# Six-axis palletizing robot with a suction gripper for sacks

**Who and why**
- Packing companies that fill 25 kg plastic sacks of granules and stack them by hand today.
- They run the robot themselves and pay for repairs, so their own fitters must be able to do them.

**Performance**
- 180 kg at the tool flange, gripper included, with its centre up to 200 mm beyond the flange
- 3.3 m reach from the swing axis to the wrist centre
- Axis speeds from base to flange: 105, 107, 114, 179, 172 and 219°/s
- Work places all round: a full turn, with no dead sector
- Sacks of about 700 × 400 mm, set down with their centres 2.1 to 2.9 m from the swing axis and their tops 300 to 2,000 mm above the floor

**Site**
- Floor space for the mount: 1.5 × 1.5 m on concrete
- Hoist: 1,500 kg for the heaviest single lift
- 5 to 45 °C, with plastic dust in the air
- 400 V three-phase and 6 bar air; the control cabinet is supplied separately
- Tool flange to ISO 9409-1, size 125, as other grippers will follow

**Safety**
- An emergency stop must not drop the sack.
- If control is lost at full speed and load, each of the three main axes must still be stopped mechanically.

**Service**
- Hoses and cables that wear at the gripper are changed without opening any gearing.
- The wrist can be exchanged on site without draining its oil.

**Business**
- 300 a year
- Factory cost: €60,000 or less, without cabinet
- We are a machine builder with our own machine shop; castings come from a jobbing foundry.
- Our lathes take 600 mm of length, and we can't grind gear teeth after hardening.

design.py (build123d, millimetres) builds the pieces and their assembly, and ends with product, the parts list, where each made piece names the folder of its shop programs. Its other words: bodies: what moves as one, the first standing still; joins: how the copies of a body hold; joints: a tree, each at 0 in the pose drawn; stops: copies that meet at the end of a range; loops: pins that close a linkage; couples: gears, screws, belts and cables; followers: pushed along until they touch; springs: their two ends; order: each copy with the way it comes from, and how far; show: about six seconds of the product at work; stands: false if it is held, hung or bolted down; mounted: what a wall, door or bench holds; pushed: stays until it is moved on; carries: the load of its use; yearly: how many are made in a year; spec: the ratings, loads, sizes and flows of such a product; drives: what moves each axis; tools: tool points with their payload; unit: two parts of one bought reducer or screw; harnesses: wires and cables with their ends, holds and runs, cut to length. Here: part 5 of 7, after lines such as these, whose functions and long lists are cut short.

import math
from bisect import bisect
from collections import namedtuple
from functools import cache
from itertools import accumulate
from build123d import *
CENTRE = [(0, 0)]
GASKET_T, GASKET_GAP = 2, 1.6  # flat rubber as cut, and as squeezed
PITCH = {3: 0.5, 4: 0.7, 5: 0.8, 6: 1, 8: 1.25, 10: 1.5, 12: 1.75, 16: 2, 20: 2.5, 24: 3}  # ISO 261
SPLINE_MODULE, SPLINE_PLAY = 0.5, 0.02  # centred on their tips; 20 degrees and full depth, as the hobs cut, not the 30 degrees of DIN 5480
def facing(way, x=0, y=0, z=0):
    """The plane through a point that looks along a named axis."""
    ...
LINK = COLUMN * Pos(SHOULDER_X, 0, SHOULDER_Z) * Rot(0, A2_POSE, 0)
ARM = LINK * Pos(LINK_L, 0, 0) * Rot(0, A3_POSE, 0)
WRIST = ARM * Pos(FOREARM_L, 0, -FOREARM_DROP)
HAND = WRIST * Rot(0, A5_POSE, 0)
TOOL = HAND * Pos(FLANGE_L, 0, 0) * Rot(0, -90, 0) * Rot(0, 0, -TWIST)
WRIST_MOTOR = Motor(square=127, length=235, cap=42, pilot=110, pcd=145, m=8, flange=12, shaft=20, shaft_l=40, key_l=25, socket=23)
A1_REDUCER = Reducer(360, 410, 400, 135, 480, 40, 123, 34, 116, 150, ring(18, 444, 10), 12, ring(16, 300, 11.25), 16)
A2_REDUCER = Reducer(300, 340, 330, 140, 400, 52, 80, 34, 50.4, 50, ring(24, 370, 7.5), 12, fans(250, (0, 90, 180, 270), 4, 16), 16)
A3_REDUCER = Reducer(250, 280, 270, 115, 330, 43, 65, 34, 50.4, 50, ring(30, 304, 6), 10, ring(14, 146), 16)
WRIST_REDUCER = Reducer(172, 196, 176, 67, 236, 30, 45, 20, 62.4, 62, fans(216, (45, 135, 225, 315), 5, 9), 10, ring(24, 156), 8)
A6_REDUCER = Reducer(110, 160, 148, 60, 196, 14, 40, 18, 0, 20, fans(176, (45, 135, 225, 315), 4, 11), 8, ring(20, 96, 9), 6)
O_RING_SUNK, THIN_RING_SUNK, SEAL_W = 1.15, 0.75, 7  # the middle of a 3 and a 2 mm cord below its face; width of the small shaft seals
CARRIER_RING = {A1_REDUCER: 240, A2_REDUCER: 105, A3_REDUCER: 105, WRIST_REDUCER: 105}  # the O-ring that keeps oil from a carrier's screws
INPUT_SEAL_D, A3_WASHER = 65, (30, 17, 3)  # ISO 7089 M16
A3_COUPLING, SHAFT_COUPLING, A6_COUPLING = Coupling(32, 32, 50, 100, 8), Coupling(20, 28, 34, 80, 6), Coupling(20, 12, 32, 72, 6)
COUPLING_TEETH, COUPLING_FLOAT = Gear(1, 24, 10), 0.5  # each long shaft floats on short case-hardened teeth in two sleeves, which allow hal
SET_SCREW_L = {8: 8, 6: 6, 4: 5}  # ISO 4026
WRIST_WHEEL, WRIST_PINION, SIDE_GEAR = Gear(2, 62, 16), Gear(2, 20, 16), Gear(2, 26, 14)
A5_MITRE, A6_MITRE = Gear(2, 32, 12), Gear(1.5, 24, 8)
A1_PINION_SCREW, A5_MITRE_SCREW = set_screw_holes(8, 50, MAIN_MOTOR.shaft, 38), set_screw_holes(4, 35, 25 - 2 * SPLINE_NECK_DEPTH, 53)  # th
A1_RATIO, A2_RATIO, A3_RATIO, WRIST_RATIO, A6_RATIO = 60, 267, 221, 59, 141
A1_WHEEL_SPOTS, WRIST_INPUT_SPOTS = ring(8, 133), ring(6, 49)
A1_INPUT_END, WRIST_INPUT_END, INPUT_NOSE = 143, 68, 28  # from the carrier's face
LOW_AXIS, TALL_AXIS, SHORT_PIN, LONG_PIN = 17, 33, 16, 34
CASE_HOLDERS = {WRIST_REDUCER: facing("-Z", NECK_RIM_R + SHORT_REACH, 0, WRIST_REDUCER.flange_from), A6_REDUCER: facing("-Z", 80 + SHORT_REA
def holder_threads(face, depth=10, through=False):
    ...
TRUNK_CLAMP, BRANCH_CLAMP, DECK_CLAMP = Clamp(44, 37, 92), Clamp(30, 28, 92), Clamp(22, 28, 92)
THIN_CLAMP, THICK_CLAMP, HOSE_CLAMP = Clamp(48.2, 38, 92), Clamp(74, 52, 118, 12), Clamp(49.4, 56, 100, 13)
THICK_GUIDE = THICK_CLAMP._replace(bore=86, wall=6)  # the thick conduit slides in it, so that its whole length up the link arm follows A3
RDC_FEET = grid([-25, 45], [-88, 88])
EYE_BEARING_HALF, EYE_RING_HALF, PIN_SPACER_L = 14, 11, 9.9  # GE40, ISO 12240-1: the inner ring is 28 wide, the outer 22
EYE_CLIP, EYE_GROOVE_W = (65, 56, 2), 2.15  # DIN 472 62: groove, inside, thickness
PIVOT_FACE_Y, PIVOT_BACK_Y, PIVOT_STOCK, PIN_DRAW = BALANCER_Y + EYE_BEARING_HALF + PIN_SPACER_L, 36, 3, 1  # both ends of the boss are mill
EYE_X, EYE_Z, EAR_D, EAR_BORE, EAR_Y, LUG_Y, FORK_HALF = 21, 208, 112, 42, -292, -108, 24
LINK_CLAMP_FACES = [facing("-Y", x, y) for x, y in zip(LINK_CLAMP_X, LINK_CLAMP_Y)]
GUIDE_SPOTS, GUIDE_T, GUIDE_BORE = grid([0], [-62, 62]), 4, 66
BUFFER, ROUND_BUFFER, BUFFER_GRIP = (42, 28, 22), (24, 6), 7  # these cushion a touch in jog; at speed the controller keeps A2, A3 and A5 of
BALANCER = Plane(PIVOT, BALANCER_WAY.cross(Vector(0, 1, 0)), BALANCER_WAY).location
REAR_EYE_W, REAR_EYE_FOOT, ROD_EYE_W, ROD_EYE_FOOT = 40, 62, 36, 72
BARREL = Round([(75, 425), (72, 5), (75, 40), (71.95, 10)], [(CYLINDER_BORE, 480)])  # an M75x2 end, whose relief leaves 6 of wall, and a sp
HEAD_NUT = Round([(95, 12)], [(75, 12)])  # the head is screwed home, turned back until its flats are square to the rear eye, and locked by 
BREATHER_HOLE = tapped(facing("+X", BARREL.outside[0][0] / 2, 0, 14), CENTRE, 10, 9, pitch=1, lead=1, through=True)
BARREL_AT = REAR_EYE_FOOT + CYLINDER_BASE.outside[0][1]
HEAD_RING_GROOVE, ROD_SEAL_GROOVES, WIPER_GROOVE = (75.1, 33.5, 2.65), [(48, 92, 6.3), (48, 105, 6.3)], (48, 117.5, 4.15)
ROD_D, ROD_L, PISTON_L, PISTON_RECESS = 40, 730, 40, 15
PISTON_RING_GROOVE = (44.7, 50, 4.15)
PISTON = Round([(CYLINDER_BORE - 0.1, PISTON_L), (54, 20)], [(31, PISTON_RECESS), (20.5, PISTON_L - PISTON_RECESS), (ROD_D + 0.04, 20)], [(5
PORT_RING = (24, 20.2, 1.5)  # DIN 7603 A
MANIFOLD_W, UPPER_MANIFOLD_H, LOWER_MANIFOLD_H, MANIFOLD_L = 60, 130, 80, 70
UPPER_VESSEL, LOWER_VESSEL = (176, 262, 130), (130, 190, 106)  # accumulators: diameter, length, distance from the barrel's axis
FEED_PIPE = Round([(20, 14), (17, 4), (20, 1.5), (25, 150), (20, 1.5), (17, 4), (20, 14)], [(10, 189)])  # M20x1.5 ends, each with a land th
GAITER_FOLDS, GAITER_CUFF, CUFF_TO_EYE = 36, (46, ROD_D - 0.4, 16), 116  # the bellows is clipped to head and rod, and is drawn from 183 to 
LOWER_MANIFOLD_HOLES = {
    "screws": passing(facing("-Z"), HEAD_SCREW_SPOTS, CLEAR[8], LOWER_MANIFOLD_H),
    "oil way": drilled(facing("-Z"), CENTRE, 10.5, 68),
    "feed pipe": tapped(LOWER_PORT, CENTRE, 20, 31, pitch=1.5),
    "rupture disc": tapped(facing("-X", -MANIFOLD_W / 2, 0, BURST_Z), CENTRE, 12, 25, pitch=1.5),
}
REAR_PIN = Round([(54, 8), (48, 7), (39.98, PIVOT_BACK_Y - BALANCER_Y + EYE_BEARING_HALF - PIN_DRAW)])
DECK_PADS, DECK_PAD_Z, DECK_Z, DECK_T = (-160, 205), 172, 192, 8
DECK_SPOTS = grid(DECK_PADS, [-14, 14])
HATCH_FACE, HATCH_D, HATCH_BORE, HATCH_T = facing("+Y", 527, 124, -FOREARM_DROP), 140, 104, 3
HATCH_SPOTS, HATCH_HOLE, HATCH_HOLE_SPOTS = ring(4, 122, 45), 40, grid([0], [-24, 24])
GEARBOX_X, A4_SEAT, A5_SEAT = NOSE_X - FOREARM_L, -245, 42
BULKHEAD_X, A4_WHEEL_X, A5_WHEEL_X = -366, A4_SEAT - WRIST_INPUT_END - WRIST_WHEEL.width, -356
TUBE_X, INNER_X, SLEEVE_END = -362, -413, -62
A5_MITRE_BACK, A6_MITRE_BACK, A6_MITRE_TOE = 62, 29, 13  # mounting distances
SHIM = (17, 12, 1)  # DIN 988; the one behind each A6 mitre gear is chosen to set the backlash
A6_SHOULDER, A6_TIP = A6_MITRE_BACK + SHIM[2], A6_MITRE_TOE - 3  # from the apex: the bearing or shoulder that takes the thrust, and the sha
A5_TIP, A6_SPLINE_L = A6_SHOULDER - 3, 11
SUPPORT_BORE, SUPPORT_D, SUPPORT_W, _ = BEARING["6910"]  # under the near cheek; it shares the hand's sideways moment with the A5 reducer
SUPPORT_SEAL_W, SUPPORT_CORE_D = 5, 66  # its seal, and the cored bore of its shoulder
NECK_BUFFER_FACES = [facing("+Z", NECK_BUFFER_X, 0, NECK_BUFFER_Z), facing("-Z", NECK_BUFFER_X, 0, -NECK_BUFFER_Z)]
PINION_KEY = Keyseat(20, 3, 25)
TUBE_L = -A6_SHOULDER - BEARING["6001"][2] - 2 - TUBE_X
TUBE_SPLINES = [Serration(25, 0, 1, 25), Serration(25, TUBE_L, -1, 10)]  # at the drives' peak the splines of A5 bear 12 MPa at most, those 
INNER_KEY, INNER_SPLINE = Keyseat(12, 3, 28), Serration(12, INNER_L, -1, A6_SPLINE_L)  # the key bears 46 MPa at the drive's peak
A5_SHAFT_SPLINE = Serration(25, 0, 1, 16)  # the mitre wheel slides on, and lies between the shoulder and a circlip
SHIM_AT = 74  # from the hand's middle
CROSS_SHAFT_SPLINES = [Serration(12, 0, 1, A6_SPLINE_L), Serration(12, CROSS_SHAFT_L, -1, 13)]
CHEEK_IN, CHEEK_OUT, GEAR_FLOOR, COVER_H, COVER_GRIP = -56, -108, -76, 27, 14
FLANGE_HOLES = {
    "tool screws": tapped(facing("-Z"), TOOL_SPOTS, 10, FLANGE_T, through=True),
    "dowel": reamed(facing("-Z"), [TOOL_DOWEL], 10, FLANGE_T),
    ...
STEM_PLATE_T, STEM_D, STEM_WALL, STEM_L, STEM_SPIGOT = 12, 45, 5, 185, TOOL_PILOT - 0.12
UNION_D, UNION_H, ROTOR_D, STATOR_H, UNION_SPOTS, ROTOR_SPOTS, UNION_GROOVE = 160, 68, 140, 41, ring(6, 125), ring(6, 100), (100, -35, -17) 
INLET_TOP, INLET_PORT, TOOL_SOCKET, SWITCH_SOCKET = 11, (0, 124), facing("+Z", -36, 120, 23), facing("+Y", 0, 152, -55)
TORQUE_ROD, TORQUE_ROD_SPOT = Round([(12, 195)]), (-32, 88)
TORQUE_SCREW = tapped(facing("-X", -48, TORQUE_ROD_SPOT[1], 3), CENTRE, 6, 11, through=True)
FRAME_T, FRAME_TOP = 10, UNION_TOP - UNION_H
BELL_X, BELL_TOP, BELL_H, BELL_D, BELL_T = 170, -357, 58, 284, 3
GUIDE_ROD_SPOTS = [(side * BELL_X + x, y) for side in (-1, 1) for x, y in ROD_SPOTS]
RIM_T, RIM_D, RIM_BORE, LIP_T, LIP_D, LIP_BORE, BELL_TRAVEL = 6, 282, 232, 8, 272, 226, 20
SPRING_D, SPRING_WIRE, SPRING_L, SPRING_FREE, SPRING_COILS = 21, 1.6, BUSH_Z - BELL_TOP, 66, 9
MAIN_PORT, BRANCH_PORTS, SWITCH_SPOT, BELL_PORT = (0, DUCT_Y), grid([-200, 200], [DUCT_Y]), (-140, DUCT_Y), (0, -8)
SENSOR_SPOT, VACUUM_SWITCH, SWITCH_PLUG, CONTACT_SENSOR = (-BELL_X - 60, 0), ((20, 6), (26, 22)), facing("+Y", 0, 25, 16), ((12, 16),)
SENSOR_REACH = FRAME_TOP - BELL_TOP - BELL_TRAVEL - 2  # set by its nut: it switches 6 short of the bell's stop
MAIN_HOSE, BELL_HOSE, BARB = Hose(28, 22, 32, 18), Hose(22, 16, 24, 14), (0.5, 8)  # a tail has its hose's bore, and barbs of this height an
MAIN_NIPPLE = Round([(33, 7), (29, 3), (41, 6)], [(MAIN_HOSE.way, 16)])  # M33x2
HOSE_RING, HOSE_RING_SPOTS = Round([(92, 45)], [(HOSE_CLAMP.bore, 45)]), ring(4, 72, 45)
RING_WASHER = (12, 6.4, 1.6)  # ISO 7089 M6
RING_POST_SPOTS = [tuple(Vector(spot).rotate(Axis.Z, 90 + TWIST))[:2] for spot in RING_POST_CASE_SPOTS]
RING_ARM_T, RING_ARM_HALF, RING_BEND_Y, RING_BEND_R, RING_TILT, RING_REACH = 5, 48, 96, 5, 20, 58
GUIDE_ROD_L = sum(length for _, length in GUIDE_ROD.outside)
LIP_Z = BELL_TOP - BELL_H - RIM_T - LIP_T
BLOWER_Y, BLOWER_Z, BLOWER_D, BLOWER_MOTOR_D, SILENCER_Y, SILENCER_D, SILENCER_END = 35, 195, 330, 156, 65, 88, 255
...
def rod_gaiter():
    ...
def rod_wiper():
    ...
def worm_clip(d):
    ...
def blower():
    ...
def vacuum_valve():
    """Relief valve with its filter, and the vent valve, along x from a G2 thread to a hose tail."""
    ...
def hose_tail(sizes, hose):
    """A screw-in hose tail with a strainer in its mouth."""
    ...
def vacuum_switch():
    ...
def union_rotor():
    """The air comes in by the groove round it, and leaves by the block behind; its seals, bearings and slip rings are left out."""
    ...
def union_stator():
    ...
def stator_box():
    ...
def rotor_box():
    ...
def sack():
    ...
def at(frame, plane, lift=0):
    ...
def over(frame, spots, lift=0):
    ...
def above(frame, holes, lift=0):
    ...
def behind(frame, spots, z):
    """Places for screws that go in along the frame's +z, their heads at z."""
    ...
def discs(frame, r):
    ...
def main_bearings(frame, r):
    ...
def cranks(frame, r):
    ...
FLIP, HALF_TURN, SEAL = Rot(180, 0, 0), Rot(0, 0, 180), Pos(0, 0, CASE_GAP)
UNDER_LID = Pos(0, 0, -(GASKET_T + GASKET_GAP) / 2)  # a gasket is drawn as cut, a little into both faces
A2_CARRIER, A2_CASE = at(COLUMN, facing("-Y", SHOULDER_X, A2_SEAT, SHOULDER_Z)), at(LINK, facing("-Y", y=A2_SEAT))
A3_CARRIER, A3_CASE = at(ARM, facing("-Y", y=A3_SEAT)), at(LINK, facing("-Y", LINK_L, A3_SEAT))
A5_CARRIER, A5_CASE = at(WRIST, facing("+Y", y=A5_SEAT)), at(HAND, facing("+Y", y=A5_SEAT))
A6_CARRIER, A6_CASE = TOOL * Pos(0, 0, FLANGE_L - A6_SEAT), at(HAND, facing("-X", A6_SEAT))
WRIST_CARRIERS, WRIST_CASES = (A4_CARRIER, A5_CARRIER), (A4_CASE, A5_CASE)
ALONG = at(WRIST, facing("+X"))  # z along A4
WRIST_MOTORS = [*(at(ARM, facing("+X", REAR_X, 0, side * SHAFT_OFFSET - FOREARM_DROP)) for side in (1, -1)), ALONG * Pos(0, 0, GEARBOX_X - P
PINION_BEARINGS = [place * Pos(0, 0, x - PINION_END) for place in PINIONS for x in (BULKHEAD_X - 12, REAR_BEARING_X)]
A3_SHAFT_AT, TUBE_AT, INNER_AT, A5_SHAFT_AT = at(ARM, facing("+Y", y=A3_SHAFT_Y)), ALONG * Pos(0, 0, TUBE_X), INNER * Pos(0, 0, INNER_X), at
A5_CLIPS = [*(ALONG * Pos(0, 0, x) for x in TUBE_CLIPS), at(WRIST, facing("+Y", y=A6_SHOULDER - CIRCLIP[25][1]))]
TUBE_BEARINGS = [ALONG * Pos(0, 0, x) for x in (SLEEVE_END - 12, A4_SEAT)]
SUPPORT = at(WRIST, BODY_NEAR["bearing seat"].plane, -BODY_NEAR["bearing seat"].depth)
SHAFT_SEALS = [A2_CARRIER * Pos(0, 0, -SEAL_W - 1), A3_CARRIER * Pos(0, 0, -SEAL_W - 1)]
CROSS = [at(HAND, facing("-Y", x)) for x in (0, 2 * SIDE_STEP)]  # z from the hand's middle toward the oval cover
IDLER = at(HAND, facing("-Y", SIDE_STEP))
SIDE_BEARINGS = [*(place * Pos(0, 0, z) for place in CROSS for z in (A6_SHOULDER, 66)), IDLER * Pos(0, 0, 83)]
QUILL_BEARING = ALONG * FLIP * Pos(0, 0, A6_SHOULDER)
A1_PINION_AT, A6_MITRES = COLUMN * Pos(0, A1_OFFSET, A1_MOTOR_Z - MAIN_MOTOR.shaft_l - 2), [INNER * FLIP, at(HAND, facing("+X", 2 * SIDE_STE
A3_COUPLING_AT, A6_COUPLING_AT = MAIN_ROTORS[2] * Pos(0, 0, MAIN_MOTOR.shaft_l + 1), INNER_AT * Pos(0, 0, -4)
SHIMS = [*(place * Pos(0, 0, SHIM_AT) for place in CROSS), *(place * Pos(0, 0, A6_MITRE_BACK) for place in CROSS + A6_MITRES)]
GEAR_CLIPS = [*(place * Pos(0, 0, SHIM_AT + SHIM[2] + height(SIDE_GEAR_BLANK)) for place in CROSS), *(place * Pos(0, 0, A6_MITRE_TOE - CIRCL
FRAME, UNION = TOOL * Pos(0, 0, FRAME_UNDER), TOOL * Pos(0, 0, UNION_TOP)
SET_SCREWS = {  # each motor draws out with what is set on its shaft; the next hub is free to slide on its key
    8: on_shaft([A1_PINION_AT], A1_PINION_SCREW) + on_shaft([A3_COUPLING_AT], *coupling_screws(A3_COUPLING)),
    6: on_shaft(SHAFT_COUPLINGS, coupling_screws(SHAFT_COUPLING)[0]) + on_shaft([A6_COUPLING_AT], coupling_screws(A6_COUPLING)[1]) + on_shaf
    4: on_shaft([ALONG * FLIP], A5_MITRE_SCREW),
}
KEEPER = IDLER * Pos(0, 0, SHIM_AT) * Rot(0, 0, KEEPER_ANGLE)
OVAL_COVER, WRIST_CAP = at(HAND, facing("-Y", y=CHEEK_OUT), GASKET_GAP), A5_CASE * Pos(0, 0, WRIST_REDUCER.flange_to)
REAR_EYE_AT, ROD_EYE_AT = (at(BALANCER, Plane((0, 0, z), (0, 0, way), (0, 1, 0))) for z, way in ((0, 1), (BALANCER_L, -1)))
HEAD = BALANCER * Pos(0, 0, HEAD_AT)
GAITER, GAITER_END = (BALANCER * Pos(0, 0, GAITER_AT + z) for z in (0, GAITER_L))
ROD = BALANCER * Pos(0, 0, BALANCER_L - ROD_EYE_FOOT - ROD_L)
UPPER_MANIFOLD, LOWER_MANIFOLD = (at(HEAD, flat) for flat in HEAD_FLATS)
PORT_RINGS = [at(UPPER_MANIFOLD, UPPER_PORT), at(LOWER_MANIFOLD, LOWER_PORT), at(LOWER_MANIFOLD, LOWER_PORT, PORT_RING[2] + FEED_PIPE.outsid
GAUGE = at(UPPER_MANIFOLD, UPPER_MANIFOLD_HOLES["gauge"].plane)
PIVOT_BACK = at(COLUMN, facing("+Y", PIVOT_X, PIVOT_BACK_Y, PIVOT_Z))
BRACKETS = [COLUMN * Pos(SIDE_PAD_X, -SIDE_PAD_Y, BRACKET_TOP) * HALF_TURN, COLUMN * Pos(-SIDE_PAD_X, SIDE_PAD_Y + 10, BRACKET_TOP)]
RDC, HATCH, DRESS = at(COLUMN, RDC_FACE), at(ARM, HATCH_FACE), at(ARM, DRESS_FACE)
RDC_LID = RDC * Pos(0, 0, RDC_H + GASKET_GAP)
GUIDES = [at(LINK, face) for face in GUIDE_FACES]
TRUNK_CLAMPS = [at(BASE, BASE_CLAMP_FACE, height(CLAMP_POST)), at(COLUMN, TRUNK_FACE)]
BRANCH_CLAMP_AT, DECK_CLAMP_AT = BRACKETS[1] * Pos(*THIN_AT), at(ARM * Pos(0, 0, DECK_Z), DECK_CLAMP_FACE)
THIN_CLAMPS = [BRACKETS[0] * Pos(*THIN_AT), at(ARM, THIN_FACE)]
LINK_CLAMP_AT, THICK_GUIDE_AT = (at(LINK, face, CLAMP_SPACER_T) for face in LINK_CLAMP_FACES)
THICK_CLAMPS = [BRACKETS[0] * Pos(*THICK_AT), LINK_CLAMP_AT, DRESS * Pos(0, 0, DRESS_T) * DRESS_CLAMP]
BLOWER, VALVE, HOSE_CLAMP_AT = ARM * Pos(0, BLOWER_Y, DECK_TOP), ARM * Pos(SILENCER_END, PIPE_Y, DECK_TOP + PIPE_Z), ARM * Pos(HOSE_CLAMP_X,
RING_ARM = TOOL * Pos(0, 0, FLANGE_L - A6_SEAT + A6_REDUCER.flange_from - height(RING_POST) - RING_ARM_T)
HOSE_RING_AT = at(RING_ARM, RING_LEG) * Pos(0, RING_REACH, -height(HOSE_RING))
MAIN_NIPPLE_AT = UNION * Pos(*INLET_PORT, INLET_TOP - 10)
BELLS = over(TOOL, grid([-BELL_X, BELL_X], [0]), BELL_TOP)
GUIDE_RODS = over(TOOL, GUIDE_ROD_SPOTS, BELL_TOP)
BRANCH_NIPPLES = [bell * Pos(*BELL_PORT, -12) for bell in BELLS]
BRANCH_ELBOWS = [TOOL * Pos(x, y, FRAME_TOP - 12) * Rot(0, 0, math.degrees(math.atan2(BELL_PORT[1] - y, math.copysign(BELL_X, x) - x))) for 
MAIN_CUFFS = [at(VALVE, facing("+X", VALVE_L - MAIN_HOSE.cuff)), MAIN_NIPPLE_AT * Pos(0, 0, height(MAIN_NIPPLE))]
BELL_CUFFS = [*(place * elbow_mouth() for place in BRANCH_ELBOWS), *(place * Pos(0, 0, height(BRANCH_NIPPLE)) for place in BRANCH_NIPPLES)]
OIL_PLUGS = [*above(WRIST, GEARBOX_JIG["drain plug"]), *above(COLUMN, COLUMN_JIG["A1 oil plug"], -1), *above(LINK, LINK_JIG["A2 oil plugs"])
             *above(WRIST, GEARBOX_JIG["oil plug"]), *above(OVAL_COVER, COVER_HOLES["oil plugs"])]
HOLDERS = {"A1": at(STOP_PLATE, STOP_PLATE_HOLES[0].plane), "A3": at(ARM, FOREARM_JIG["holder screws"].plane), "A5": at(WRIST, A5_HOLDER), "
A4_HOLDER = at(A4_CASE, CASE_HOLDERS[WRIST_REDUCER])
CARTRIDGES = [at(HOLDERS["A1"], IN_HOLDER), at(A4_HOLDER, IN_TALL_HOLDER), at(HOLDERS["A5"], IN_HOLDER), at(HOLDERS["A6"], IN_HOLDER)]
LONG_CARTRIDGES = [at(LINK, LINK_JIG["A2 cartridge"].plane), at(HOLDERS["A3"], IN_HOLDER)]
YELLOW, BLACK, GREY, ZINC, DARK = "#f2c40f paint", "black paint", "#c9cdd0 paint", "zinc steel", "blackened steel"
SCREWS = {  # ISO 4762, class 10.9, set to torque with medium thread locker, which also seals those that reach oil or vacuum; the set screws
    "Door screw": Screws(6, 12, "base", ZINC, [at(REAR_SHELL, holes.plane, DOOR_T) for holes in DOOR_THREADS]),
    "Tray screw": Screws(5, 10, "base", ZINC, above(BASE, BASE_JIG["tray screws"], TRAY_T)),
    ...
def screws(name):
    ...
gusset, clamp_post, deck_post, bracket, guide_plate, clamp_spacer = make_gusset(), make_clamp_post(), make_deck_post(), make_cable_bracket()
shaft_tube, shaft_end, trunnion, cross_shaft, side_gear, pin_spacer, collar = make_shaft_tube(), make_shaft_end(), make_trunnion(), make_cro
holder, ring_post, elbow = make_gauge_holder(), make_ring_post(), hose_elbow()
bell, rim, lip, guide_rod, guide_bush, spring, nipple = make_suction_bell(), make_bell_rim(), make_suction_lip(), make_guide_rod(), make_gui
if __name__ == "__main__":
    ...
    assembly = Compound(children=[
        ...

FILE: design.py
        A5_CASE * Pos(0, 0, WRIST_REDUCER.flange_to - O_RING_SUNK) * o_ring(WRIST_REDUCER.tail + 4, 3),  # Wrist O-ring-1
        ALONG * Pos(0, 0, A4_WHEEL_X) * make_a4_wheel(),  # A4 wheel-1
        ALONG * Pos(0, 0, A5_WHEEL_X) * make_a5_wheel(),  # A5 wheel-1
        WRIST * make_wrist_body(),  # Wrist body-1
        *[at(WRIST, face, 3) * studded(6, 8, 0, ROUND_BUFFER) for face in NECK_BUFFER_FACES],  # Neck buffer
        ALONG * Pos(0, 0, A4_SEAT) * make_neck_sleeve(),  # Neck sleeve-1
        TUBE_AT * make_a5_tube(),  # A5 tube-1
        *[place * inner_ring("6005") for place in TUBE_BEARINGS],  # Tube inner ring
        *[place * outer_ring("6005") for place in TUBE_BEARINGS],  # Tube outer ring
        *[place * HALF_TURN * circlip(25) for place in A5_CLIPS],  # Tube circlip
        ALONG * FLIP * mitre_gear(A5_MITRE, TUBE_SPLINES[1], -TUBE_X - TUBE_L, A5_MITRE_BACK, 0, housing=True),  # A5 mitre pinion-1
        at(WRIST, facing("+Y")) * mitre_gear(A5_MITRE, A5_SHAFT_SPLINE, A5_TIP, A5_MITRE_BACK, 0.5),  # A5 mitre wheel-1
        A5_SHAFT_AT * make_a5_shaft(),  # A5 shaft-1
        SUPPORT * outer_ring("6910"),  # Support outer ring-1
        SUPPORT * inner_ring("6910"),  # Support inner ring-1
        SUPPORT * Pos(0, 0, SUPPORT_W + SUPPORT_SEAL_W) * FLIP * lip_seal(SUPPORT_BORE, SUPPORT_D, SUPPORT_SEAL_W),  # Support seal-1
        HAND * make_swing_housing(),  # Swing housing-1
        OVAL_COVER * UNDER_LID * make_cover_gasket(),  # Cover gasket-1
        OVAL_COVER * make_oval_cover(),  # Oval cover-1
        WRIST_CAP * make_wrist_cap(),  # Wrist cap-1
        INNER_AT * make_a6_shaft(),  # A6 shaft-1
        A6_COUPLING_AT * coupling(A6_COUPLING),  # A6 coupling-1
        QUILL_BEARING * inner_ring("6001"),  # Quill inner ring-1
        QUILL_BEARING * outer_ring("6001"),  # Quill outer ring-1
        *[place * mitre_gear(A6_MITRE, INNER_SPLINE, A6_TIP, A6_MITRE_BACK, 0) for place in A6_MITRES],  # A6 mitre pinion
        *[place * mitre_gear(A6_MITRE, CROSS_SHAFT_SPLINES[0], A6_TIP, A6_MITRE_BACK, 0.5) for place in CROSS],  # A6 mitre wheel
        *[place * Pos(0, 0, A6_TIP) * cross_shaft for place in CROSS],  # Cross shaft
        INNER_AT * Pos(0, 0, INNER_KEY.start) * parallel_key(12, INNER_KEY.length),  # Key 4x4-1
        *[place * Pos(0, 0, A6_SHOULDER) * trunnion for place in CROSS],  # Trunnion
        *[place * inner_ring("6001") for place in SIDE_BEARINGS],  # Side inner ring
        *[place * outer_ring("6001") for place in SIDE_BEARINGS],  # Side outer ring
        *[place * washer(*SHIM) for place in SHIMS],  # Shim
        *[place * HALF_TURN * circlip(12) for place in GEAR_CLIPS],  # Gear circlip
        *[place * Pos(0, 0, SHIM_AT + SHIM[2]) * side_gear for place in CROSS],  # Side gear
        IDLER * Pos(0, 0, -CHEEK_IN) * make_idler_pin(),  # Idler pin-1
        KEEPER * make_keeper(),  # Keeper-1
        IDLER * Pos(0, 0, SHIM_AT + 6) * Rot(0, 0, 180 / SIDE_GEAR.teeth) * make_idler(),  # Idler-1
        SIDE_BEARINGS[4] * Pos(0, 0, 8) * circlip(12),  # Idler circlip-1
        A6_CARRIER * reducer_carrier(A6_REDUCER),  # A6 carrier-1
        *[place * reducer_disc(A6_REDUCER) for place in discs(A6_CARRIER, A6_REDUCER)],  # A6 cycloid disc
        *[place * reducer_crank(A6_REDUCER) for place in cranks(A6_CARRIER, A6_REDUCER)],  # A6 crankshaft
        *[place * reducer_bearing(A6_REDUCER) for place in main_bearings(A6_CASE, A6_REDUCER)],  # A6 main bearing
        A6_CASE * SEAL * reducer_seal(A6_REDUCER),  # A6 lip seal-1
        A6_CASE * reducer_case(A6_REDUCER),  # A6 case-1
        A6_CASE * reducer_input(A6_REDUCER),  # A6 input-1
        A6_CASE * Pos(0, 0, A6_REDUCER.flange_to - O_RING_SUNK) * o_ring(A6_REDUCER.tail + 4, 3),  # A6 O-ring-1
        TOOL * make_tool_flange(),  # Tool flange-1
        *[place * Pos(0, 0, O_RING_SUNK) * o_ring(CARRIER_RING[WRIST_REDUCER], 3) for place in (A2_CARRIER, A3_CARRIER, *WRIST_CARRIERS)],  # Carrier O-ring
        WRIST_MOTORS[2] * Pos(0, 0, THIN_RING_SUNK) * o_ring(WRIST_MOTOR.pilot, 2),  # A6 motor O-ring-1
        *[place * lip_seal(A2_REDUCER.sun, INPUT_SEAL_D, SEAL_W) for place in SHAFT_SEALS],  # Shaft seal
        *[place * Pos(0, 0, -SEAL_W - 2) * lip_seal(20, 42, SEAL_W) for place in PINION_BEARINGS[1::2]],  # Pinion seal
        *[place * set_screw(8) for place in SET_SCREWS[8]],  # Set screw M8
        *[place * set_screw(6) for place in SET_SCREWS[6]],  # Set screw M6
        *[place * set_screw(4) for place in SET_SCREWS[4]],  # Set screw M4
        *[place * oil_plug() for place in OIL_PLUGS],  # Oil plug
        *[place * holder for place in HOLDERS.values()],  # Gauge holder
        A4_HOLDER * make_tall_gauge_holder(),  # Tall gauge holder-1
        *[place * cartridge(SHORT_PIN) for place in CARTRIDGES],  # Zeroing cartridge
        *[place * cartridge(LONG_PIN) for place in LONG_CARTRIDGES],  # Long zeroing cartridge
        REAR_EYE_AT * Pos(0, 0, -REAR_EYE_W / 2) * make_rear_eye(),  # Rear eye-1
        BALANCER * Pos(0, 0, REAR_EYE_FOOT) * make_cylinder_base(),  # Cylinder base-1
        BALANCER * Pos(0, 0, BARREL_AT) * make_barrel(),  # Barrel-1
        HEAD * make_cylinder_head(),  # Cylinder head-1
        HEAD * Pos(0, 0, -height(HEAD_NUT)) * make_head_nut(),  # Head nut-1
        at(BALANCER * Pos(0, 0, BARREL_AT), BREATHER_HOLE.plane) * studded(10, 7, 13, (11, 20), (17, 15), bore=4),  # Breather-1
        HEAD * Pos(0, 0, HEAD_RING_GROOVE[1] + HEAD_RING_GROOVE[2] / 2) * o_ring(71.5, 2),  # Head O-ring-1
        *[HEAD * Pos(0, 0, z + width) * FLIP * lip_seal(39.5, 48.5, 5.8) for _, z, width in ROD_SEAL_GROOVES],  # Rod seal
        HEAD * Pos(0, 0, WIPER_GROOVE[1]) * rod_wiper(),  # Rod wiper-1
        GAITER * rod_gaiter(),  # Rod gaiter-1
        GAITER * worm_clip(70),  # Gaiter clip-1
        GAITER_END * washer(*GAITER_CUFF),  # Gaiter cuff-1
        GAITER_END * worm_clip(GAITER_CUFF[0] - 0.4),  # Cuff clip-1
        ROD * make_piston_rod(),  # Piston rod-1
        ROD * Pos(0, 0, -PISTON_L) * make_piston(),  # Piston-1

        *[ROD * Pos(0, 0, z + 0.3 - PISTON_L) * lip_seal(49.4, 60.6, 7.3) for _, z, _ in PISTON.grooves[:2]],  # Piston seal
        ROD * Pos(0, 0, PISTON_RING_GROOVE[1] + PISTON_RING_GROOVE[2] / 2 - PISTON_L) * o_ring(39.5, 3),  # Piston O-ring-1
        ROD * Pos(0, 0, ROD_L + 22) * pin(20, -45, 0),  # Rod stud-1
        ROD_EYE_AT * Pos(0, 0, -ROD_EYE_W / 2) * make_rod_eye(),  # Rod eye-1
        *[place * Pos(0, 0, -EYE_RING_HALF) * outer_ring("GE40", 2 * EYE_RING_HALF) for place in (REAR_EYE_AT, ROD_EYE_AT)],  # Eye outer ring
        *[place * Pos(0, 0, -EYE_BEARING_HALF) * inner_ring("GE40") for place in (REAR_EYE_AT, ROD_EYE_AT)],  # Eye inner ring
        *[place * Pos(0, 0, EYE_RING_HALF) * bore_circlip(*EYE_CLIP) for place in (REAR_EYE_AT, ROD_EYE_AT)],  # Eye circlip
        *[place * Pos(0, 0, EYE_BEARING_HALF) * pin_spacer for place in (REAR_EYE_AT * FLIP, ROD_EYE_AT * FLIP, ROD_EYE_AT)],  # Pin spacer
        PIVOT_BACK * Pos(0, 0, -PIN_DRAW - height(REAR_PIN)) * make_rear_pin(),  # Rear pin-1
        PIVOT_BACK * make_retainer(),  # Retainer-1
        at(LINK, facing("+Y", EYE_X, EAR_Y - 8, EYE_Z)) * make_front_pin(),  # Front pin-1
        UPPER_MANIFOLD * make_upper_manifold(),  # Upper manifold-1
        LOWER_MANIFOLD * make_lower_manifold(),  # Lower manifold-1
        *[place * Pos(0, 0, -0.75) * o_ring(14, 2) for place in (UPPER_MANIFOLD, LOWER_MANIFOLD)],  # Port seal
        *[place * washer(*PORT_RING) for place in PORT_RINGS],  # Port ring
        PORT_RINGS[0] * Pos(0, 0, PORT_RING[2]) * accumulator(UPPER_VESSEL, True),  # Upper accumulator-1
        PORT_RINGS[1] * Pos(0, 0, -stations(FEED_PIPE.outside)[2][1]) * make_feed_pipe(),  # Feed pipe-1
        PORT_RINGS[2] * Pos(0, 0, PORT_RING[2]) * accumulator(LOWER_VESSEL, False),  # Lower accumulator-1
        GAUGE * gauge_case(),  # Gauge-1
        GAUGE * gauge_dial(),  # Gauge dial-1
        UPPER_MANIFOLD * Pos(0, 0, UPPER_MANIFOLD_H) * studded(12, 10, 17, (12, 12), (19, 16)),  # Filling valve-1
        at(LOWER_MANIFOLD, LOWER_MANIFOLD_HOLES["rupture disc"].plane) * studded(12, 10, 19, (16, 12)),  # Rupture disc-1
        *[place * bracket for place in BRACKETS],  # Cable bracket
        *[place * conduit_clamp(TRUNK_CLAMP) for place in TRUNK_CLAMPS],  # Trunk clamp
        BRANCH_CLAMP_AT * conduit_clamp(BRANCH_CLAMP),  # Branch clamp-1
        DECK_CLAMP_AT * conduit_clamp(DECK_CLAMP),  # Deck clamp-1
        *[place * conduit_clamp(THIN_CLAMP) for place in THIN_CLAMPS],  # Thin clamp
        *[place * conduit_clamp(THICK_CLAMP) for place in THICK_CLAMPS],  # Thick clamp
        THICK_GUIDE_AT * conduit_clamp(THICK_GUIDE),  # Thick guide-1
        *[at(LINK, face) * clamp_spacer for face in LINK_CLAMP_FACES],  # Clamp spacer
        *[place * guide_plate for place in GUIDES],  # Guide plate
        GUIDES[0] * grommet(GUIDE_BORE, THIN_CLAMP.bore, GUIDE_T),  # Grip grommet-1
        GUIDES[1] * grommet(GUIDE_BORE, 54, GUIDE_T),  # Guide grommet-1
        DRESS * make_dress_plate(),  # Dress plate-1
        HATCH * make_hatch(),  # Hatch-1
        *[place * grommet(HATCH_HOLE, 20, HATCH_T) for place in over(HATCH, HATCH_HOLE_SPOTS)],  # Hatch grommet
        RDC * make_resolver_box(),  # Resolver box-1
        RDC * Pos(0, 0, BOARD_Z) * make_resolver_board(),  # Resolver board-1
        *[place * washer(*BOX_SEAL) for place in over(RDC, RDC_FEET, RDC_FLOOR)],  # Box seal
        RDC_LID * UNDER_LID * make_lid_gasket(),  # Lid gasket-1
        RDC_LID * make_resolver_lid(),  # Resolver lid-1
        *[place * studded(16, 8, 19, (15, 6), (21, 19), bore=8) for place in above(RDC, RDC_HOLES["glands"])],  # Gland
        *[place * deck_post for place in over(ARM, DECK_SPOTS, DECK_PAD_Z)],  # Deck post
        ARM * Pos(0, 0, DECK_Z) * make_blower_deck(),  # Blower deck-1
        BLOWER * blower(),  # Blower-1
        VALVE * vacuum_valve(),  # Vacuum valve-1
        HOSE_CLAMP_AT * conduit_clamp(HOSE_CLAMP),  # Hose clamp-1
        TOOL * Pos(0, 0, -STEM_PLATE_T) * make_stem_flange(),  # Stem flange-1
        above(TOOL, FLANGE_HOLES["dowel"], -12)[0] * pin(10, 0, 24),  # Tool dowel-1
        TOOL * Pos(0, 0, -STEM_PLATE_T - STEM_L - 4) * make_stem_tube(),  # Stem tube-1
        UNION * Pos(0, 0, -4) * make_stem_foot(),  # Stem foot-1
        UNION * union_rotor(),  # Union rotor-1
        UNION * union_stator(),  # Union stator-1
        UNION * rotor_box(),  # Union rotor box-1
        UNION * stator_box(),  # Union stator box-1
        FRAME * Pos(*MAIN_PORT, FRAME_T + THIN_RING_SUNK) * o_ring(25, 2),  # Union O-ring-1
        *[place * ring_post for place in over(RING_ARM, RING_POST_SPOTS, RING_ARM_T)],  # Ring post
        RING_ARM * make_ring_arm(),  # Ring arm-1
        RING_ARM * Pos(*TORQUE_ROD_SPOT, -height(TORQUE_ROD)) * make_torque_rod(),  # Torque rod-1
        HOSE_RING_AT * make_hose_ring(),  # Hose ring-1
        *[place * washer(*RING_WASHER) for place in behind(HOSE_RING_AT, HOSE_RING_SPOTS, 0)],  # Ring washer
        FRAME * make_gripper_frame(),  # Gripper frame-1
        FRAME * UNDER_LID * make_distributor_gasket(),  # Distributor gasket-1
        FRAME * Pos(0, 0, -GASKET_GAP) * make_distributor(),  # Distributor-1
        MAIN_NIPPLE_AT * hose_tail(MAIN_NIPPLE, MAIN_HOSE),  # Main nipple-1
        *[place * elbow for place in BRANCH_ELBOWS],  # Branch elbow
        *[place * nipple for place in BRANCH_NIPPLES],  # Branch nipple
        *[place * washer(*MAIN_HOSE[:3]) for place in MAIN_CUFFS],  # Main hose cuff
        *[place * washer(*BELL_HOSE[:3]) for place in BELL_CUFFS],  # Bell hose cuff
        *[place * Pos(0, 0, 4) * worm_clip(MAIN_HOSE.d - 0.4) for place in MAIN_CUFFS],  # Main hose clip
        *[place * Pos(0, 0, 4) * worm_clip(BELL_HOSE.d - 0.4) for place in BELL_CUFFS],  # Bell hose clip
        *[place * Pos(*BELL_PORT, -BELL_T - 6) * nut(24, 30, 6) for place in BELLS],  # Nipple nut
        FRAME * Pos(*SWITCH_SPOT, FRAME_T) * vacuum_switch(),  # Vacuum switch-1
        FRAME * Pos(*SENSOR_SPOT, FRAME_T) * studded(12, SENSOR_REACH, 17, *CONTACT_SENSOR),  # Contact sensor-1
        *[place * Pos(0, 0, -BELL_T) * FLIP * bell for place in BELLS],  # Suction bell
        *[place * Pos(0, 0, -BELL_H - RIM_T) * rim for place in BELLS],  # Bell rim
        *[place * Pos(0, 0, LIP_Z - BELL_TOP) * lip for place in BELLS],  # Suction lip
        *[place * guide_rod for place in GUIDE_RODS],  # Guide rod
        *[place * spring for place in GUIDE_RODS],  # Bell spring
        *[place * Pos(0, 0, SPRING_L) * guide_bush for place in GUIDE_RODS],  # Guide bush
        *[place * circlip(18) for place in over(FRAME, GUIDE_ROD_SPOTS, FRAME_T)],  # Bush circlip
        *[place * Pos(0, 0, GUIDE_ROD_L) * collar for place in GUIDE_RODS],  # Collar
        TOOL * Pos(0, 0, LIP_Z) * sack(),  # Sack-1
        *screws("Door screw"),  # Door screw
        *screws("Tray screw"),  # Tray screw
        *screws("Stop plate screw"),  # Stop plate screw
        *screws("Panel screw"),  # Panel screw
        *screws("Socket screw"),  # Socket screw
        *screws("Earth stud"),  # Earth stud
        *screws("Cable tube screw"),  # Cable tube screw
        *screws("Base clamp screw"),  # Base clamp screw
        *screws("A1 carrier screw"),  # A1 carrier screw
        *screws("A1 case screw"),  # A1 case screw
        *screws("Stop lug screw"),  # Stop lug screw
        *screws("A1 wheel screw"),  # A1 wheel screw
        *screws("A1 motor screw"),  # A1 motor screw
        *screws("A2 carrier screw"),  # A2 carrier screw
        *screws("A2 case screw"),  # A2 case screw
        *screws("A2 motor screw"),  # A2 motor screw
        *screws("A3 carrier screw"),  # A3 carrier screw
        *screws("A3 case screw"),  # A3 case screw
        *screws("A3 motor screw"),  # A3 motor screw
        *screws("Rear motor screw"),  # Rear motor screw
        *screws("A6 motor screw"),  # A6 motor screw
        *screws("Wrist screw"),  # Wrist screw
        *screws("Gearbox screw"),  # Gearbox screw
        *screws("A4 carrier screw"),  # A4 carrier screw
        *screws("A4 wheel screw"),  # A4 wheel screw
        *screws("A5 carrier screw"),  # A5 carrier screw
        *screws("A5 shaft screw"),  # A5 shaft screw
        *screws("Cap screw"),  # Cap screw
        *screws("Keeper screw"),  # Keeper screw
        *screws("Cover screw"),  # Cover screw
        *screws("A6 case screw"),  # A6 case screw
        *screws("Flange screw"),  # Flange screw
        *screws("A1 holder screw"),  # A1 holder screw
        *screws("A3 holder screw"),  # A3 holder screw
        *screws("A4 holder screw"),  # A4 holder screw
        *screws("A5 holder screw"),  # A5 holder screw
        *screws("A6 holder screw"),  # A6 holder screw
        *screws("Rear buffer screw"),  # Rear buffer screw
        *screws("Front buffer screw"),  # Front buffer screw
        *screws("Lower buffer screw"),  # Lower buffer screw
        *screws("Upper buffer screw"),  # Upper buffer screw
        *screws("Piston screw"),  # Piston screw
        *screws("Upper manifold screw"),  # Upper manifold screw
        *screws("Lower manifold screw"),  # Lower manifold screw
        *screws("Retainer screw"),  # Retainer screw
        *screws("Front pin screw"),  # Front pin screw
        *screws("Near bracket screw"),  # Near bracket screw
        *screws("Far bracket screw"),  # Far bracket screw
        *screws("Bracket clamp screw"),  # Bracket clamp screw
        *screws("Trunk clamp screw"),  # Trunk clamp screw
        *screws("Link clamp screw"),  # Link clamp screw
        *screws("Lower guide screw"),  # Lower guide screw
        *screws("Upper guide screw"),  # Upper guide screw
        *screws("Top clamp screw"),  # Top clamp screw
        *screws("Deck clamp screw"),  # Deck clamp screw
        *screws("Dress plate screw"),  # Dress plate screw
        *screws("Dress clamp screw"),  # Dress clamp screw
        *screws("Hatch screw"),  # Hatch screw
        *screws("Deck screw"),  # Deck screw
        *screws("Blower screw"),  # Blower screw
        *screws("Hose clamp screw"),  # Hose clamp screw
        *screws("Box screw"),  # Box screw
        *screws("Board screw"),  # Board screw
        *screws("Lid screw"),  # Lid screw
        *screws("Tool screw"),  # Tool screw
        *screws("Union screw"),  # Union screw
        *screws("Frame screw"),  # Frame screw
        *screws("Distributor screw"),  # Distributor screw
        *screws("Ring arm screw"),  # Ring arm screw
        *screws("Torque rod screw"),  # Torque rod screw
        *screws("Hose ring screw"),  # Hose ring screw
        *screws("Inner rod screw"),  # Inner rod screw
        *screws("Outer rod screw"),  # Outer rod screw
        *screws("Inner collar screw"),  # Inner collar screw
        *screws("Outer collar screw"),  # Outer collar screw
    ])


# ---------------------------------------------------------------- parts list

def copies(text):
    """Copy names from a list such as "Base, Gusset 1-8, Oil plug 3"."""
    names = []
    for item in text.split(", "):
        name, _, numbers = item.rpartition(" ") if item.split()[-1].replace("-", "").isdigit() else (item, "", "1")
        first, *_, last = map(int, numbers.split("-") * 2)
        names += [f"{name}-{k}" for k in range(first, last + 1)]
    return names


def screw_copies(name):
    return copies(f"{name} 1-{len(SCREWS[name].places)}")


def point(frame, x=0, y=0, z=0):
    return [round(v, 3) for v in (frame * Pos(x, y, z)).position]


def way(frame, x=0, y=0, z=1):
    return [round(v, 6) for v in (frame * Pos(x, y, z)).position - frame.position]


def threads(male, d, start, end, spots=CENTRE, pitch=0):
    return [{"male": male, "d": d, "pitch": pitch or PITCH[d], "from": [x, y, start], "to": [x, y, end]} for x, y in spots]


def taps(*tables):
    return [{"male": False, "d": h.d, "pitch": h.pitch, "from": point(place), "to": point(place, z=-h.depth)} for h in tables for place in above(Pos(), h)]


def made(material, finish, names):
    return {name: {"folder": name.lower().replace(" ", "_"), "material": material, "finish": finish} for name in names.split(", ")}


def bought(name, finish="steel", material="steel", grams=0, threads=()):
    return {"bought": name, "finish": finish, "material": material} | ({"grams": grams} if grams else {}) | ({"threads": threads} if threads else {})


def motor_parts(prefix, name, grams):
    kinds = {"housing": (BLACK, "aluminium"), "stator": ("copper", "steel"), "rotor": (), "brake": (), "resolver": (), "front bearing": (), "rear bearing": ()}
    return {f"{prefix} motor {part}": bought(name, *kind, grams=mass) for (part, kind), mass in zip(kinds.items(), grams)}


def reducer_parts(prefix, r, name, grams, input_threads=()):
    kinds = {"case": (YELLOW,), "carrier": (), "input": (), "cycloid disc": (), "crankshaft": (), "main bearing": (), "lip seal": ("black rubber", "rubber FKM")}
    tapped_in = {"carrier": threads(False, r.carrier_m, 0, r.hub - 3, r.carrier_spots), "input": input_threads, "case": taps(holder_threads(CASE_HOLDERS[r])) if r in CASE_HOLDERS else ()}
    return {f"{prefix} {part}": bought(name, *kind, grams=mass, threads=tapped_in.get(part)) for (part, kind), mass in zip(kinds.items(), grams)}


def seal(size):
    return bought(f"ORING {size}", "black rubber", "rubber NBR")


PIECES = {
    **made("mild steel S235", GREY, "Floor plate, Pedestal shell, Gusset, Top plate"),
    **made("ductile iron", BLACK, "Base, Cylinder head"),
    **made("ductile iron", YELLOW, "Column, Link arm, Wrist body"),
    **made("aluminium A356", YELLOW, "Forearm, Wrist gear housing, Swing housing, Oval cover, Wrist cap"),
    **made("aluminium A356", BLACK, "Resolver box"),
    **made("alloy steel 42CrMo4", "steel", "A1 wheel, A1 pinion, A4 pinion, A5 pinion, A4 wheel, A5 wheel, Side gear, Idler, A5 tube, A5 shaft, Idler pin"),
    **made("alloy steel 42CrMo4", DARK, "Rear pin, Front pin"),
    **made("structural steel S355", BLACK, "Trailing stop"),
    **made("hardened shaft steel", "steel", "A3 shaft"),
    **made("alloy steel 42CrMo4", "steel", "A6 shaft, Cross shaft"),
    **made("structural steel S355", "steel", "Shaft tube"),
    **made("case-hardening steel 16MnCr5", "steel", "Shaft end"),
    **made("structural steel S355", "steel", "Keeper"),
    **made("steel C45", "steel", "Neck sleeve, Trunnion"),
    **made("ductile iron", "steel", "Piston"),
    **made("hardened shaft steel", "chrome", "Piston rod"),
    **made("steel C45", DARK, "Pin spacer"),
    **made("steel C45", ZINC, "Tool flange"),
    **made("structural steel S355", BLACK, "Rear eye, Rod eye, Cylinder base, Barrel, Upper manifold, Lower manifold, Stop plate"),
    **made("alloy steel 42CrMo4", BLACK, "Feed pipe"),
    **made("alloy steel 42CrMo4", YELLOW, "Stop lug"),
    **made("mild steel S235", BLACK, "Connector panel, Cable bracket, Guide plate, Dress plate, Retainer"),
    **made("mild steel S235", YELLOW, "Collar"),
    **made("aluminium 5052-H32", YELLOW, "Hatch, Suction bell"),
    **made("aluminium 5052-H32", BLACK, "Resolver lid"),
    **made("mild steel S235", GREY, "Blower deck"),
    **made("aluminium 6061-T6", "aluminium", "Cable tube, Clamp post, Deck post, Gripper frame, Distributor, Bell rim"),
    **made("mild steel S235", YELLOW, "Ring arm"),
    **made("aluminium 6061-T6", BLACK, "Clamp spacer"),
    **made("stainless steel 304", "stainless steel", "Stem flange, Stem tube, Stem foot, Guide rod, Bell spring"),
    **made("acetal (POM)", "white plastic", "Hose ring"),
    **made("acetal (POM)", "black plastic", "Guide bush"),
    **made("rubber NBR", "black rubber", "Panel gasket, Distributor gasket, Cover gasket, Lid gasket"),
    **made("foam", "#d2481e foam", "Suction lip"),
    **made("FR4", "green", "Resolver board"),
    **made("steel C45", DARK, "Head nut"),
    **made("aluminium 6061-T6", "aluminium", "Gauge holder, Tall gauge holder"),
    **made("mild steel S235", GREY, "Rear shell, Pedestal door"),
    **made("galvanised steel DX51D", ZINC, "Cable tray"),
    **made("stainless steel 304", "stainless steel", "Ring post, Torque rod"),
    **made("mild steel S235", BLACK, "Crush tube"),
    **motor_parts("Main", "AC servo motor 400 V 5.5 kW, 28 Nm and 21 A at stall, 5000 rpm, oil-tight, with 24 V 40 Nm brake and resolver, power socket M40 5+PE", (8500, 9500, 6500, 3000, 250, 220, 220)),
    **motor_parts("Wrist", "AC servo motor 400 V 2.5 kW, 8 Nm and 7.5 A at stall, 6000 rpm, oil-tight, with 24 V 12 Nm brake and resolver, power socket M23 5+PE", (3200, 2600, 1700, 1300, 100, 80, 80)),
    **reducer_parts("A1", A1_REDUCER, f"hollow cycloidal reducer {A1_RATIO}:1, 5000 Nm", (48000, 39000, 5900, 10300, 1500, 2200, 150), threads(False, 8, A1_INPUT_END, A1_INPUT_END - 18, A1_WHEEL_SPOTS)),
    **reducer_parts("A2", A2_REDUCER, f"cycloidal reducer {A2_RATIO}:1, 7000 Nm", (23500, 31000, 2200, 8100, 2200, 1900, 100)),
    **reducer_parts("A3", A3_REDUCER, f"cycloidal reducer {A3_RATIO}:1, 4900 Nm", (12300, 19000, 1800, 4200, 1050, 950, 70)),
    **reducer_parts("Wrist", WRIST_REDUCER, f"hollow cycloidal reducer {WRIST_RATIO}:1, 1200 Nm", (4300, 4500, 980, 900, 140, 210, 35), threads(False, 5, WRIST_INPUT_END, WRIST_INPUT_END - 12, WRIST_INPUT_SPOTS)),
    **reducer_parts("A6", A6_REDUCER, f"cycloidal reducer {A6_RATIO}:1, 700 Nm", (3600, 2300, 130, 620, 190, 220, 50)),
    **{name: bought(f"ISO4762 M{s.m}x{s.length}", s.finish) for name, s in SCREWS.items()},
    "Foot pin": bought("ISO2338 20x50"), "Foot washer": bought("ISO7089 M24", ZINC), "Foot bolt": bought("ISO4017 M24x55", ZINC),
    "Ring washer": bought("ISO7089 M6", ZINC), "Tool dowel": bought("ISO2338 10x24"), "Earth nut": bought("ISO4032 M8", ZINC), "Rod stud": bought("ROD M20x45"),  # the stud is of class 10.9
    "Main nipple": bought("barbed hose tail M33x2 for bore 22, with strainer", "aluminium", "aluminium", threads=threads(True, 33, 0, 7, pitch=2)),
    "Branch elbow": bought("barbed swivel elbow of 45 degrees, M24x1.5 for bore 16, with strainer", "stainless steel", "stainless steel", threads=threads(True, 24, 0, 9, pitch=1.5)),
    "Branch nipple": bought("barbed hose tail M24x1.5 for bore 16, with strainer", "stainless steel", "stainless steel", threads=threads(True, 24, 0, 9, pitch=1.5)),
    "Nipple nut": bought("lock nut M24x1.5, 30 across flats", ZINC, threads=threads(False, 24, 0, 6, pitch=1.5)),
    **{f"{name} hose cuff": bought(f"smooth end of the PU hose {hose.d}x{hose.bore}", "grey rubber", "TPU") for name, hose in (("Main", MAIN_HOSE), ("Bell", BELL_HOSE))},
    "Main hose clip": bought("worm-drive hose clip DIN 3017 25-40", ZINC), "Bell hose clip": bought("worm-drive hose clip DIN 3017 16-27", ZINC),
    **{f"Key {w}x{h}": bought(f"parallel key DIN 6885 A {w}x{h}x{length}") for w, h, length in ((10, 8, 40), (6, 6, PINION_KEY.length), (4, 4, INNER_KEY.length))},
    **{f"{name} circlip": bought(f"circlip DIN 471 {shaft}", DARK, "spring steel") for name, shaft in (("Pinion", 20), ("Tube", 25), ("Idler", 12), ("Gear", 12), ("Bush", 18))},
    **{f"Set screw M{m}": bought(f"ISO4026 M{m}x{length}", DARK) for m, length in SET_SCREW_L.items()},
    "Eye circlip": bought("circlip DIN 472 62", DARK, "spring steel") | {"flexible": True},
    "Shim": bought("shim ring 12x17x1"), "A3 washer": bought("ISO7089 M16", DARK),
    "Port ring": bought("copper sealing ring DIN 7603 A 20x24x1.5", "copper", "copper"), "Box seal": bought("aluminium sealing ring DIN 7603 A 6x10x1", "aluminium", "aluminium"),
    **{f"{name} {part} ring": bought(size) for part in ("inner", "outer") for name, size in (
        ("Pinion", "BEARING 6004"), ("Tube", "BEARING 6005"), ("Side", "BEARING 6001"), ("Quill", "BEARING 6001"), ("Support", "ball bearing 6910, 50x72x12"), ("Eye", "maintenance-free spherical plain bearing GE40 UK-2RS, lined with PTFE fabric and sealed, 40x62x28/22"))},
    **{f"{name} O-ring": seal(f"{r.tail + 4}x3") for name, r in (("A1", A1_REDUCER), ("A2", A2_REDUCER), ("A3", A3_REDUCER), ("Wrist", WRIST_REDUCER), ("A6", A6_REDUCER))},
    "Cable tube O-ring": seal("105x3"), "A1 carrier O-ring": seal("240x3"), "Carrier O-ring": seal("105x3"), "A1 motor O-ring": seal("180x2"), "A6 motor O-ring": seal("110x2"),
    "Gearbox O-ring": bought("O-ring 200 x 3, laid in a contoured groove", "black rubber", "rubber NBR"), "Head O-ring": seal("71.5x2"), "Piston O-ring": seal("39.5x3"), "Port seal": seal("14x2"), "Coupling O-ring": seal("24.5x2"), "Union O-ring": seal("25x2"),
    "Rod seal": bought("polyurethane U-cup rod seal 40x48x5.8, 400 bar", "blue plastic", "TPU"), "Piston seal": bought("polyurethane U-cup piston seal 60x50x7.3, 400 bar", "blue plastic", "TPU"),
    **{f"{name} seal": bought(f"radial shaft seal DIN 3760 {size}", "black rubber", "rubber FKM") for name, size in (("Cable tube", "110x130x12"), ("Shaft", "50x65x7"), ("Pinion", "20x42x7"))},
    "Support seal": bought("narrow radial shaft seal 50x72x5", "black rubber", "rubber FKM"),
    "Breather": bought("sintered breather plug M10x1 with cap", "brass", "brass", threads=threads(True, 10, 0, -7, pitch=1)),
    **{name: bought(f"hardened mitre gear, module {gear.module}, {gear.teeth} teeth, bore splined {shaft}x{SPLINE_MODULE} from under a {mark}", threads=taps(*holes)) for name, gear, shaft, mark, *holes in (
        ("A5 mitre pinion", A5_MITRE, 25, "tooth, bored for a 6001", A5_MITRE_SCREW), ("A5 mitre wheel", A5_MITRE, 25, "gap"), ("A6 mitre pinion", A6_MITRE, 12, "tooth"), ("A6 mitre wheel", A6_MITRE, 12, "gap"))},
    **{f"{name} coupling": bought(f"keyed sleeve coupling {c.first}/{c.second}", threads=taps(*coupling_screws(c))) for name, c in (("A3", A3_COUPLING), ("A6", A6_COUPLING))},
    "Shaft coupling": bought(f"nitrided gear coupling sleeve, closed and packed with coupling grease, keyed bore {SHAFT_COUPLING.first}, module {COUPLING_TEETH.module}, {COUPLING_TEETH.teeth} teeth", threads=taps(coupling_screws(SHAFT_COUPLING)[0])),
    "Oil plug": bought("magnetic oil plug DIN 906 M16x1.5", ZINC, threads=threads(True, 16, 0, -10, pitch=1.5)),
    **{name: bought(f"gauge cartridge M8x1 with cap, sprung pin {pin_l}", "aluminium", threads=threads(True, 8, 0, -8, pitch=1)) for name, pin_l in (("Zeroing cartridge", SHORT_PIN), ("Long zeroing cartridge", LONG_PIN))},
    "Swing buffer": bought("polyurethane stop buffer 45x20 on a steel plate with M8 stud", "black rubber", "TPU", threads=threads(True, 8, 0, -9)),
    "Neck buffer": bought("stop buffer 24x6 with M6 stud", "black rubber", "rubber NBR", threads=threads(True, 6, 0, -8)),
    "Stop buffer": bought("polyurethane stop buffer 42x28x22", "#dcdcd4 plastic", "TPU"),
    "Upper accumulator": bought("diaphragm accumulator 3 l 400 bar, charged with nitrogen to 170 bar", BLACK, grams=11300, threads=threads(True, 20, 0, -16, pitch=1.5)),
    "Lower accumulator": bought("diaphragm accumulator 1 l 400 bar, charged with nitrogen to 170 bar", BLACK, grams=5600, threads=threads(False, 20, 0, 20, pitch=1.5)),
    **dict.fromkeys(("Rod gaiter", "Gaiter cuff"), bought("bellows for a 40 mm rod and 450 mm of stroke, with a filter vent", "black rubber", "rubber CR")),
    "Gaiter clip": bought("worm-drive hose clip DIN 3017 60-80", ZINC), "Cuff clip": bought("worm-drive hose clip DIN 3017 32-50", ZINC),
    "Rod wiper": bought("polyurethane wiper seal 40x48x4/7", "blue plastic", "TPU"),
    "Gauge": bought("pressure gauge 63, 400 bar, M12x1.5 with captive seal", "stainless steel", grams=180, threads=threads(True, 12, 0, -12, pitch=1.5)),
    "Gauge dial": bought("pressure gauge 63, 400 bar, M12x1.5 with captive seal", "white paint", "aluminium", 14),
    "Filling valve": bought("filling coupling M12x1.5 with captive seal, 400 bar", ZINC, threads=threads(True, 12, 0, -10, pitch=1.5)),

    "Rupture disc": bought("rupture disc plug M12x1.5 with captive seal, 380 bar within 5 %", ZINC, threads=threads(True, 12, 0, -10, pitch=1.5)),
    "Motor socket": bought("heavy-duty modular bulkhead socket 24 B, 500 V: three modules of 3 x 40 A, three of 8 x 16 A, and a six-way earth bar on the frame's leading PE contact", "grey paint", "aluminium", 450),
    "Round socket": bought("M23 panel socket, signal insert of 8 poles", "nickel", "brass", 60, threads(True, 20, 0, -10, pitch=1.5)),
    "Blower socket": bought("M23 panel socket, power insert 5+PE, 630 V", "nickel", "brass", 70, threads(True, 20, 0, -10, pitch=1.5)),
    "Air coupling": bought("bulkhead air coupling M20x1.5 for 8 mm hose", "nickel", "brass", 70, threads(True, 20, 0, -16, pitch=1.5)),
    "Drain coupling": bought("self-sealing bulkhead oil coupling M20x1.5 for 8 mm hose, with cap", "nickel", "brass", 80, threads(True, 20, 0, -16, pitch=1.5)),
    "Drain union": bought("compression union M16x1.5 taper for 8 mm hose", "nickel", "brass", 40, threads(True, 16, 0, -10, pitch=1.5)),
    **{f"{name} clamp": bought(f"hinged conduit clamp {clamp.bore:.0f}", "black plastic", "PA6") for name, clamp in (("Trunk", TRUNK_CLAMP), ("Branch", BRANCH_CLAMP), ("Deck", DECK_CLAMP), ("Thin", THIN_CLAMP), ("Thick", THICK_CLAMP))},
    "Thick guide": bought(f"hinged sliding conduit guide {THICK_GUIDE.bore}", "black plastic", "PA6"),
    "Hose clamp": bought(f"hinged conduit clamp {HOSE_CLAMP.bore:.0f}", "#f2c40f plastic", "PA6"),
    "Grip grommet": bought("split conduit grommet 66/48, with a rib that grips a corrugation", "black rubber", "rubber NBR"), "Guide grommet": bought("split grommet 66/54", "black rubber", "rubber NBR"),
    "Hatch grommet": bought("split grommet 40/20", "black rubber", "rubber NBR"),
    "Gland": bought("GLAND M16", "nickel", "brass"),
    "Blower": bought("side channel blower 400 V 1.5 kW, power socket M23 5+PE", GREY, "aluminium", 23000, [{"male": False, "d": 60, "pitch": 2.309, "from": [SILENCER_END, -SILENCER_Y, PIPE_Z], "to": [SILENCER_END - 22, -SILENCER_Y, PIPE_Z]}]),
    "Vacuum valve": bought("vacuum relief and vent valve G2 with filter, 24 V 12 W", GREY, "aluminium", 3200, [{"male": True, "d": 60, "pitch": 2.309, "from": [0, 0, 0], "to": [-20, 0, 0]}]),
    **{f"Union {part}": bought("rotary union for vacuum with four slip rings, 24 V 2 A, flange ISO 9409-1 size 125", *kind) for part, kind in {
        "rotor": ("stainless steel", "aluminium", 2400, threads(False, 10, 0, -14, UNION_SPOTS) + threads(False, 8, -UNION_H, 16 - UNION_H, ROTOR_SPOTS)),
        "stator": ("stainless steel", "aluminium", 950, threads(False, 33, INLET_TOP, INLET_TOP - 10, [INLET_PORT], 2) + taps(TORQUE_SCREW)),
        "rotor box": ("#b9b4a4 plastic", "PA6", 50), "stator box": ("#b9b4a4 plastic", "PA6", 75)}.items()},
    "Vacuum switch": bought("vacuum switch M12x1 with a swivel head, 24 V", "black plastic", "PA6", 45, threads(True, 12, 0, -8, pitch=1)),
    "Contact sensor": bought("inductive sensor M12x1 with lock nut, 24 V, 8 mm on all metals", "nickel", "brass", 40, threads(True, 12, 0, -SENSOR_REACH, pitch=1)),
    "Sack": bought("25 kg plastic sack of granules", "white plastic", "LDPE", 25000) | {"prop": True},
}
PLANNED_THREADS = {
    "Barrel": threads(True, *stations(BARREL.outside)[2], pitch=2), "Head nut": threads(False, *stations(HEAD_NUT.inside)[0], pitch=2), "Cylinder head": threads(False, 75, 0, 25, pitch=2),
    "Feed pipe": threads(True, 20, 0, 14, pitch=1.5) + threads(True, 20, 175, 189, pitch=1.5), "Lower manifold": taps(LOWER_MANIFOLD_HOLES["feed pipe"]),
}


# ---------------------------------------------------------------- what moves as one

def motor_case(prefix, k):
    return ", ".join(f"{prefix} motor {part} {k}" for part in ("housing", "stator", "brake", "resolver", "rear bearing"))


def motor(prefix, k):
    return f"{motor_case(prefix, k)}, {prefix} motor front bearing {k}, {prefix} motor rotor {k}"


def carrier_side(prefix, k=1):
    return f"{prefix} carrier {k}, {prefix} cycloid disc {2 * k - 1}-{2 * k}, {prefix} crankshaft {3 * k - 2}-{3 * k}"


def case_side(prefix, k=1):
    return f"{prefix} case {k}, {prefix} main bearing {2 * k - 1}-{2 * k}, {prefix} lip seal {k}"
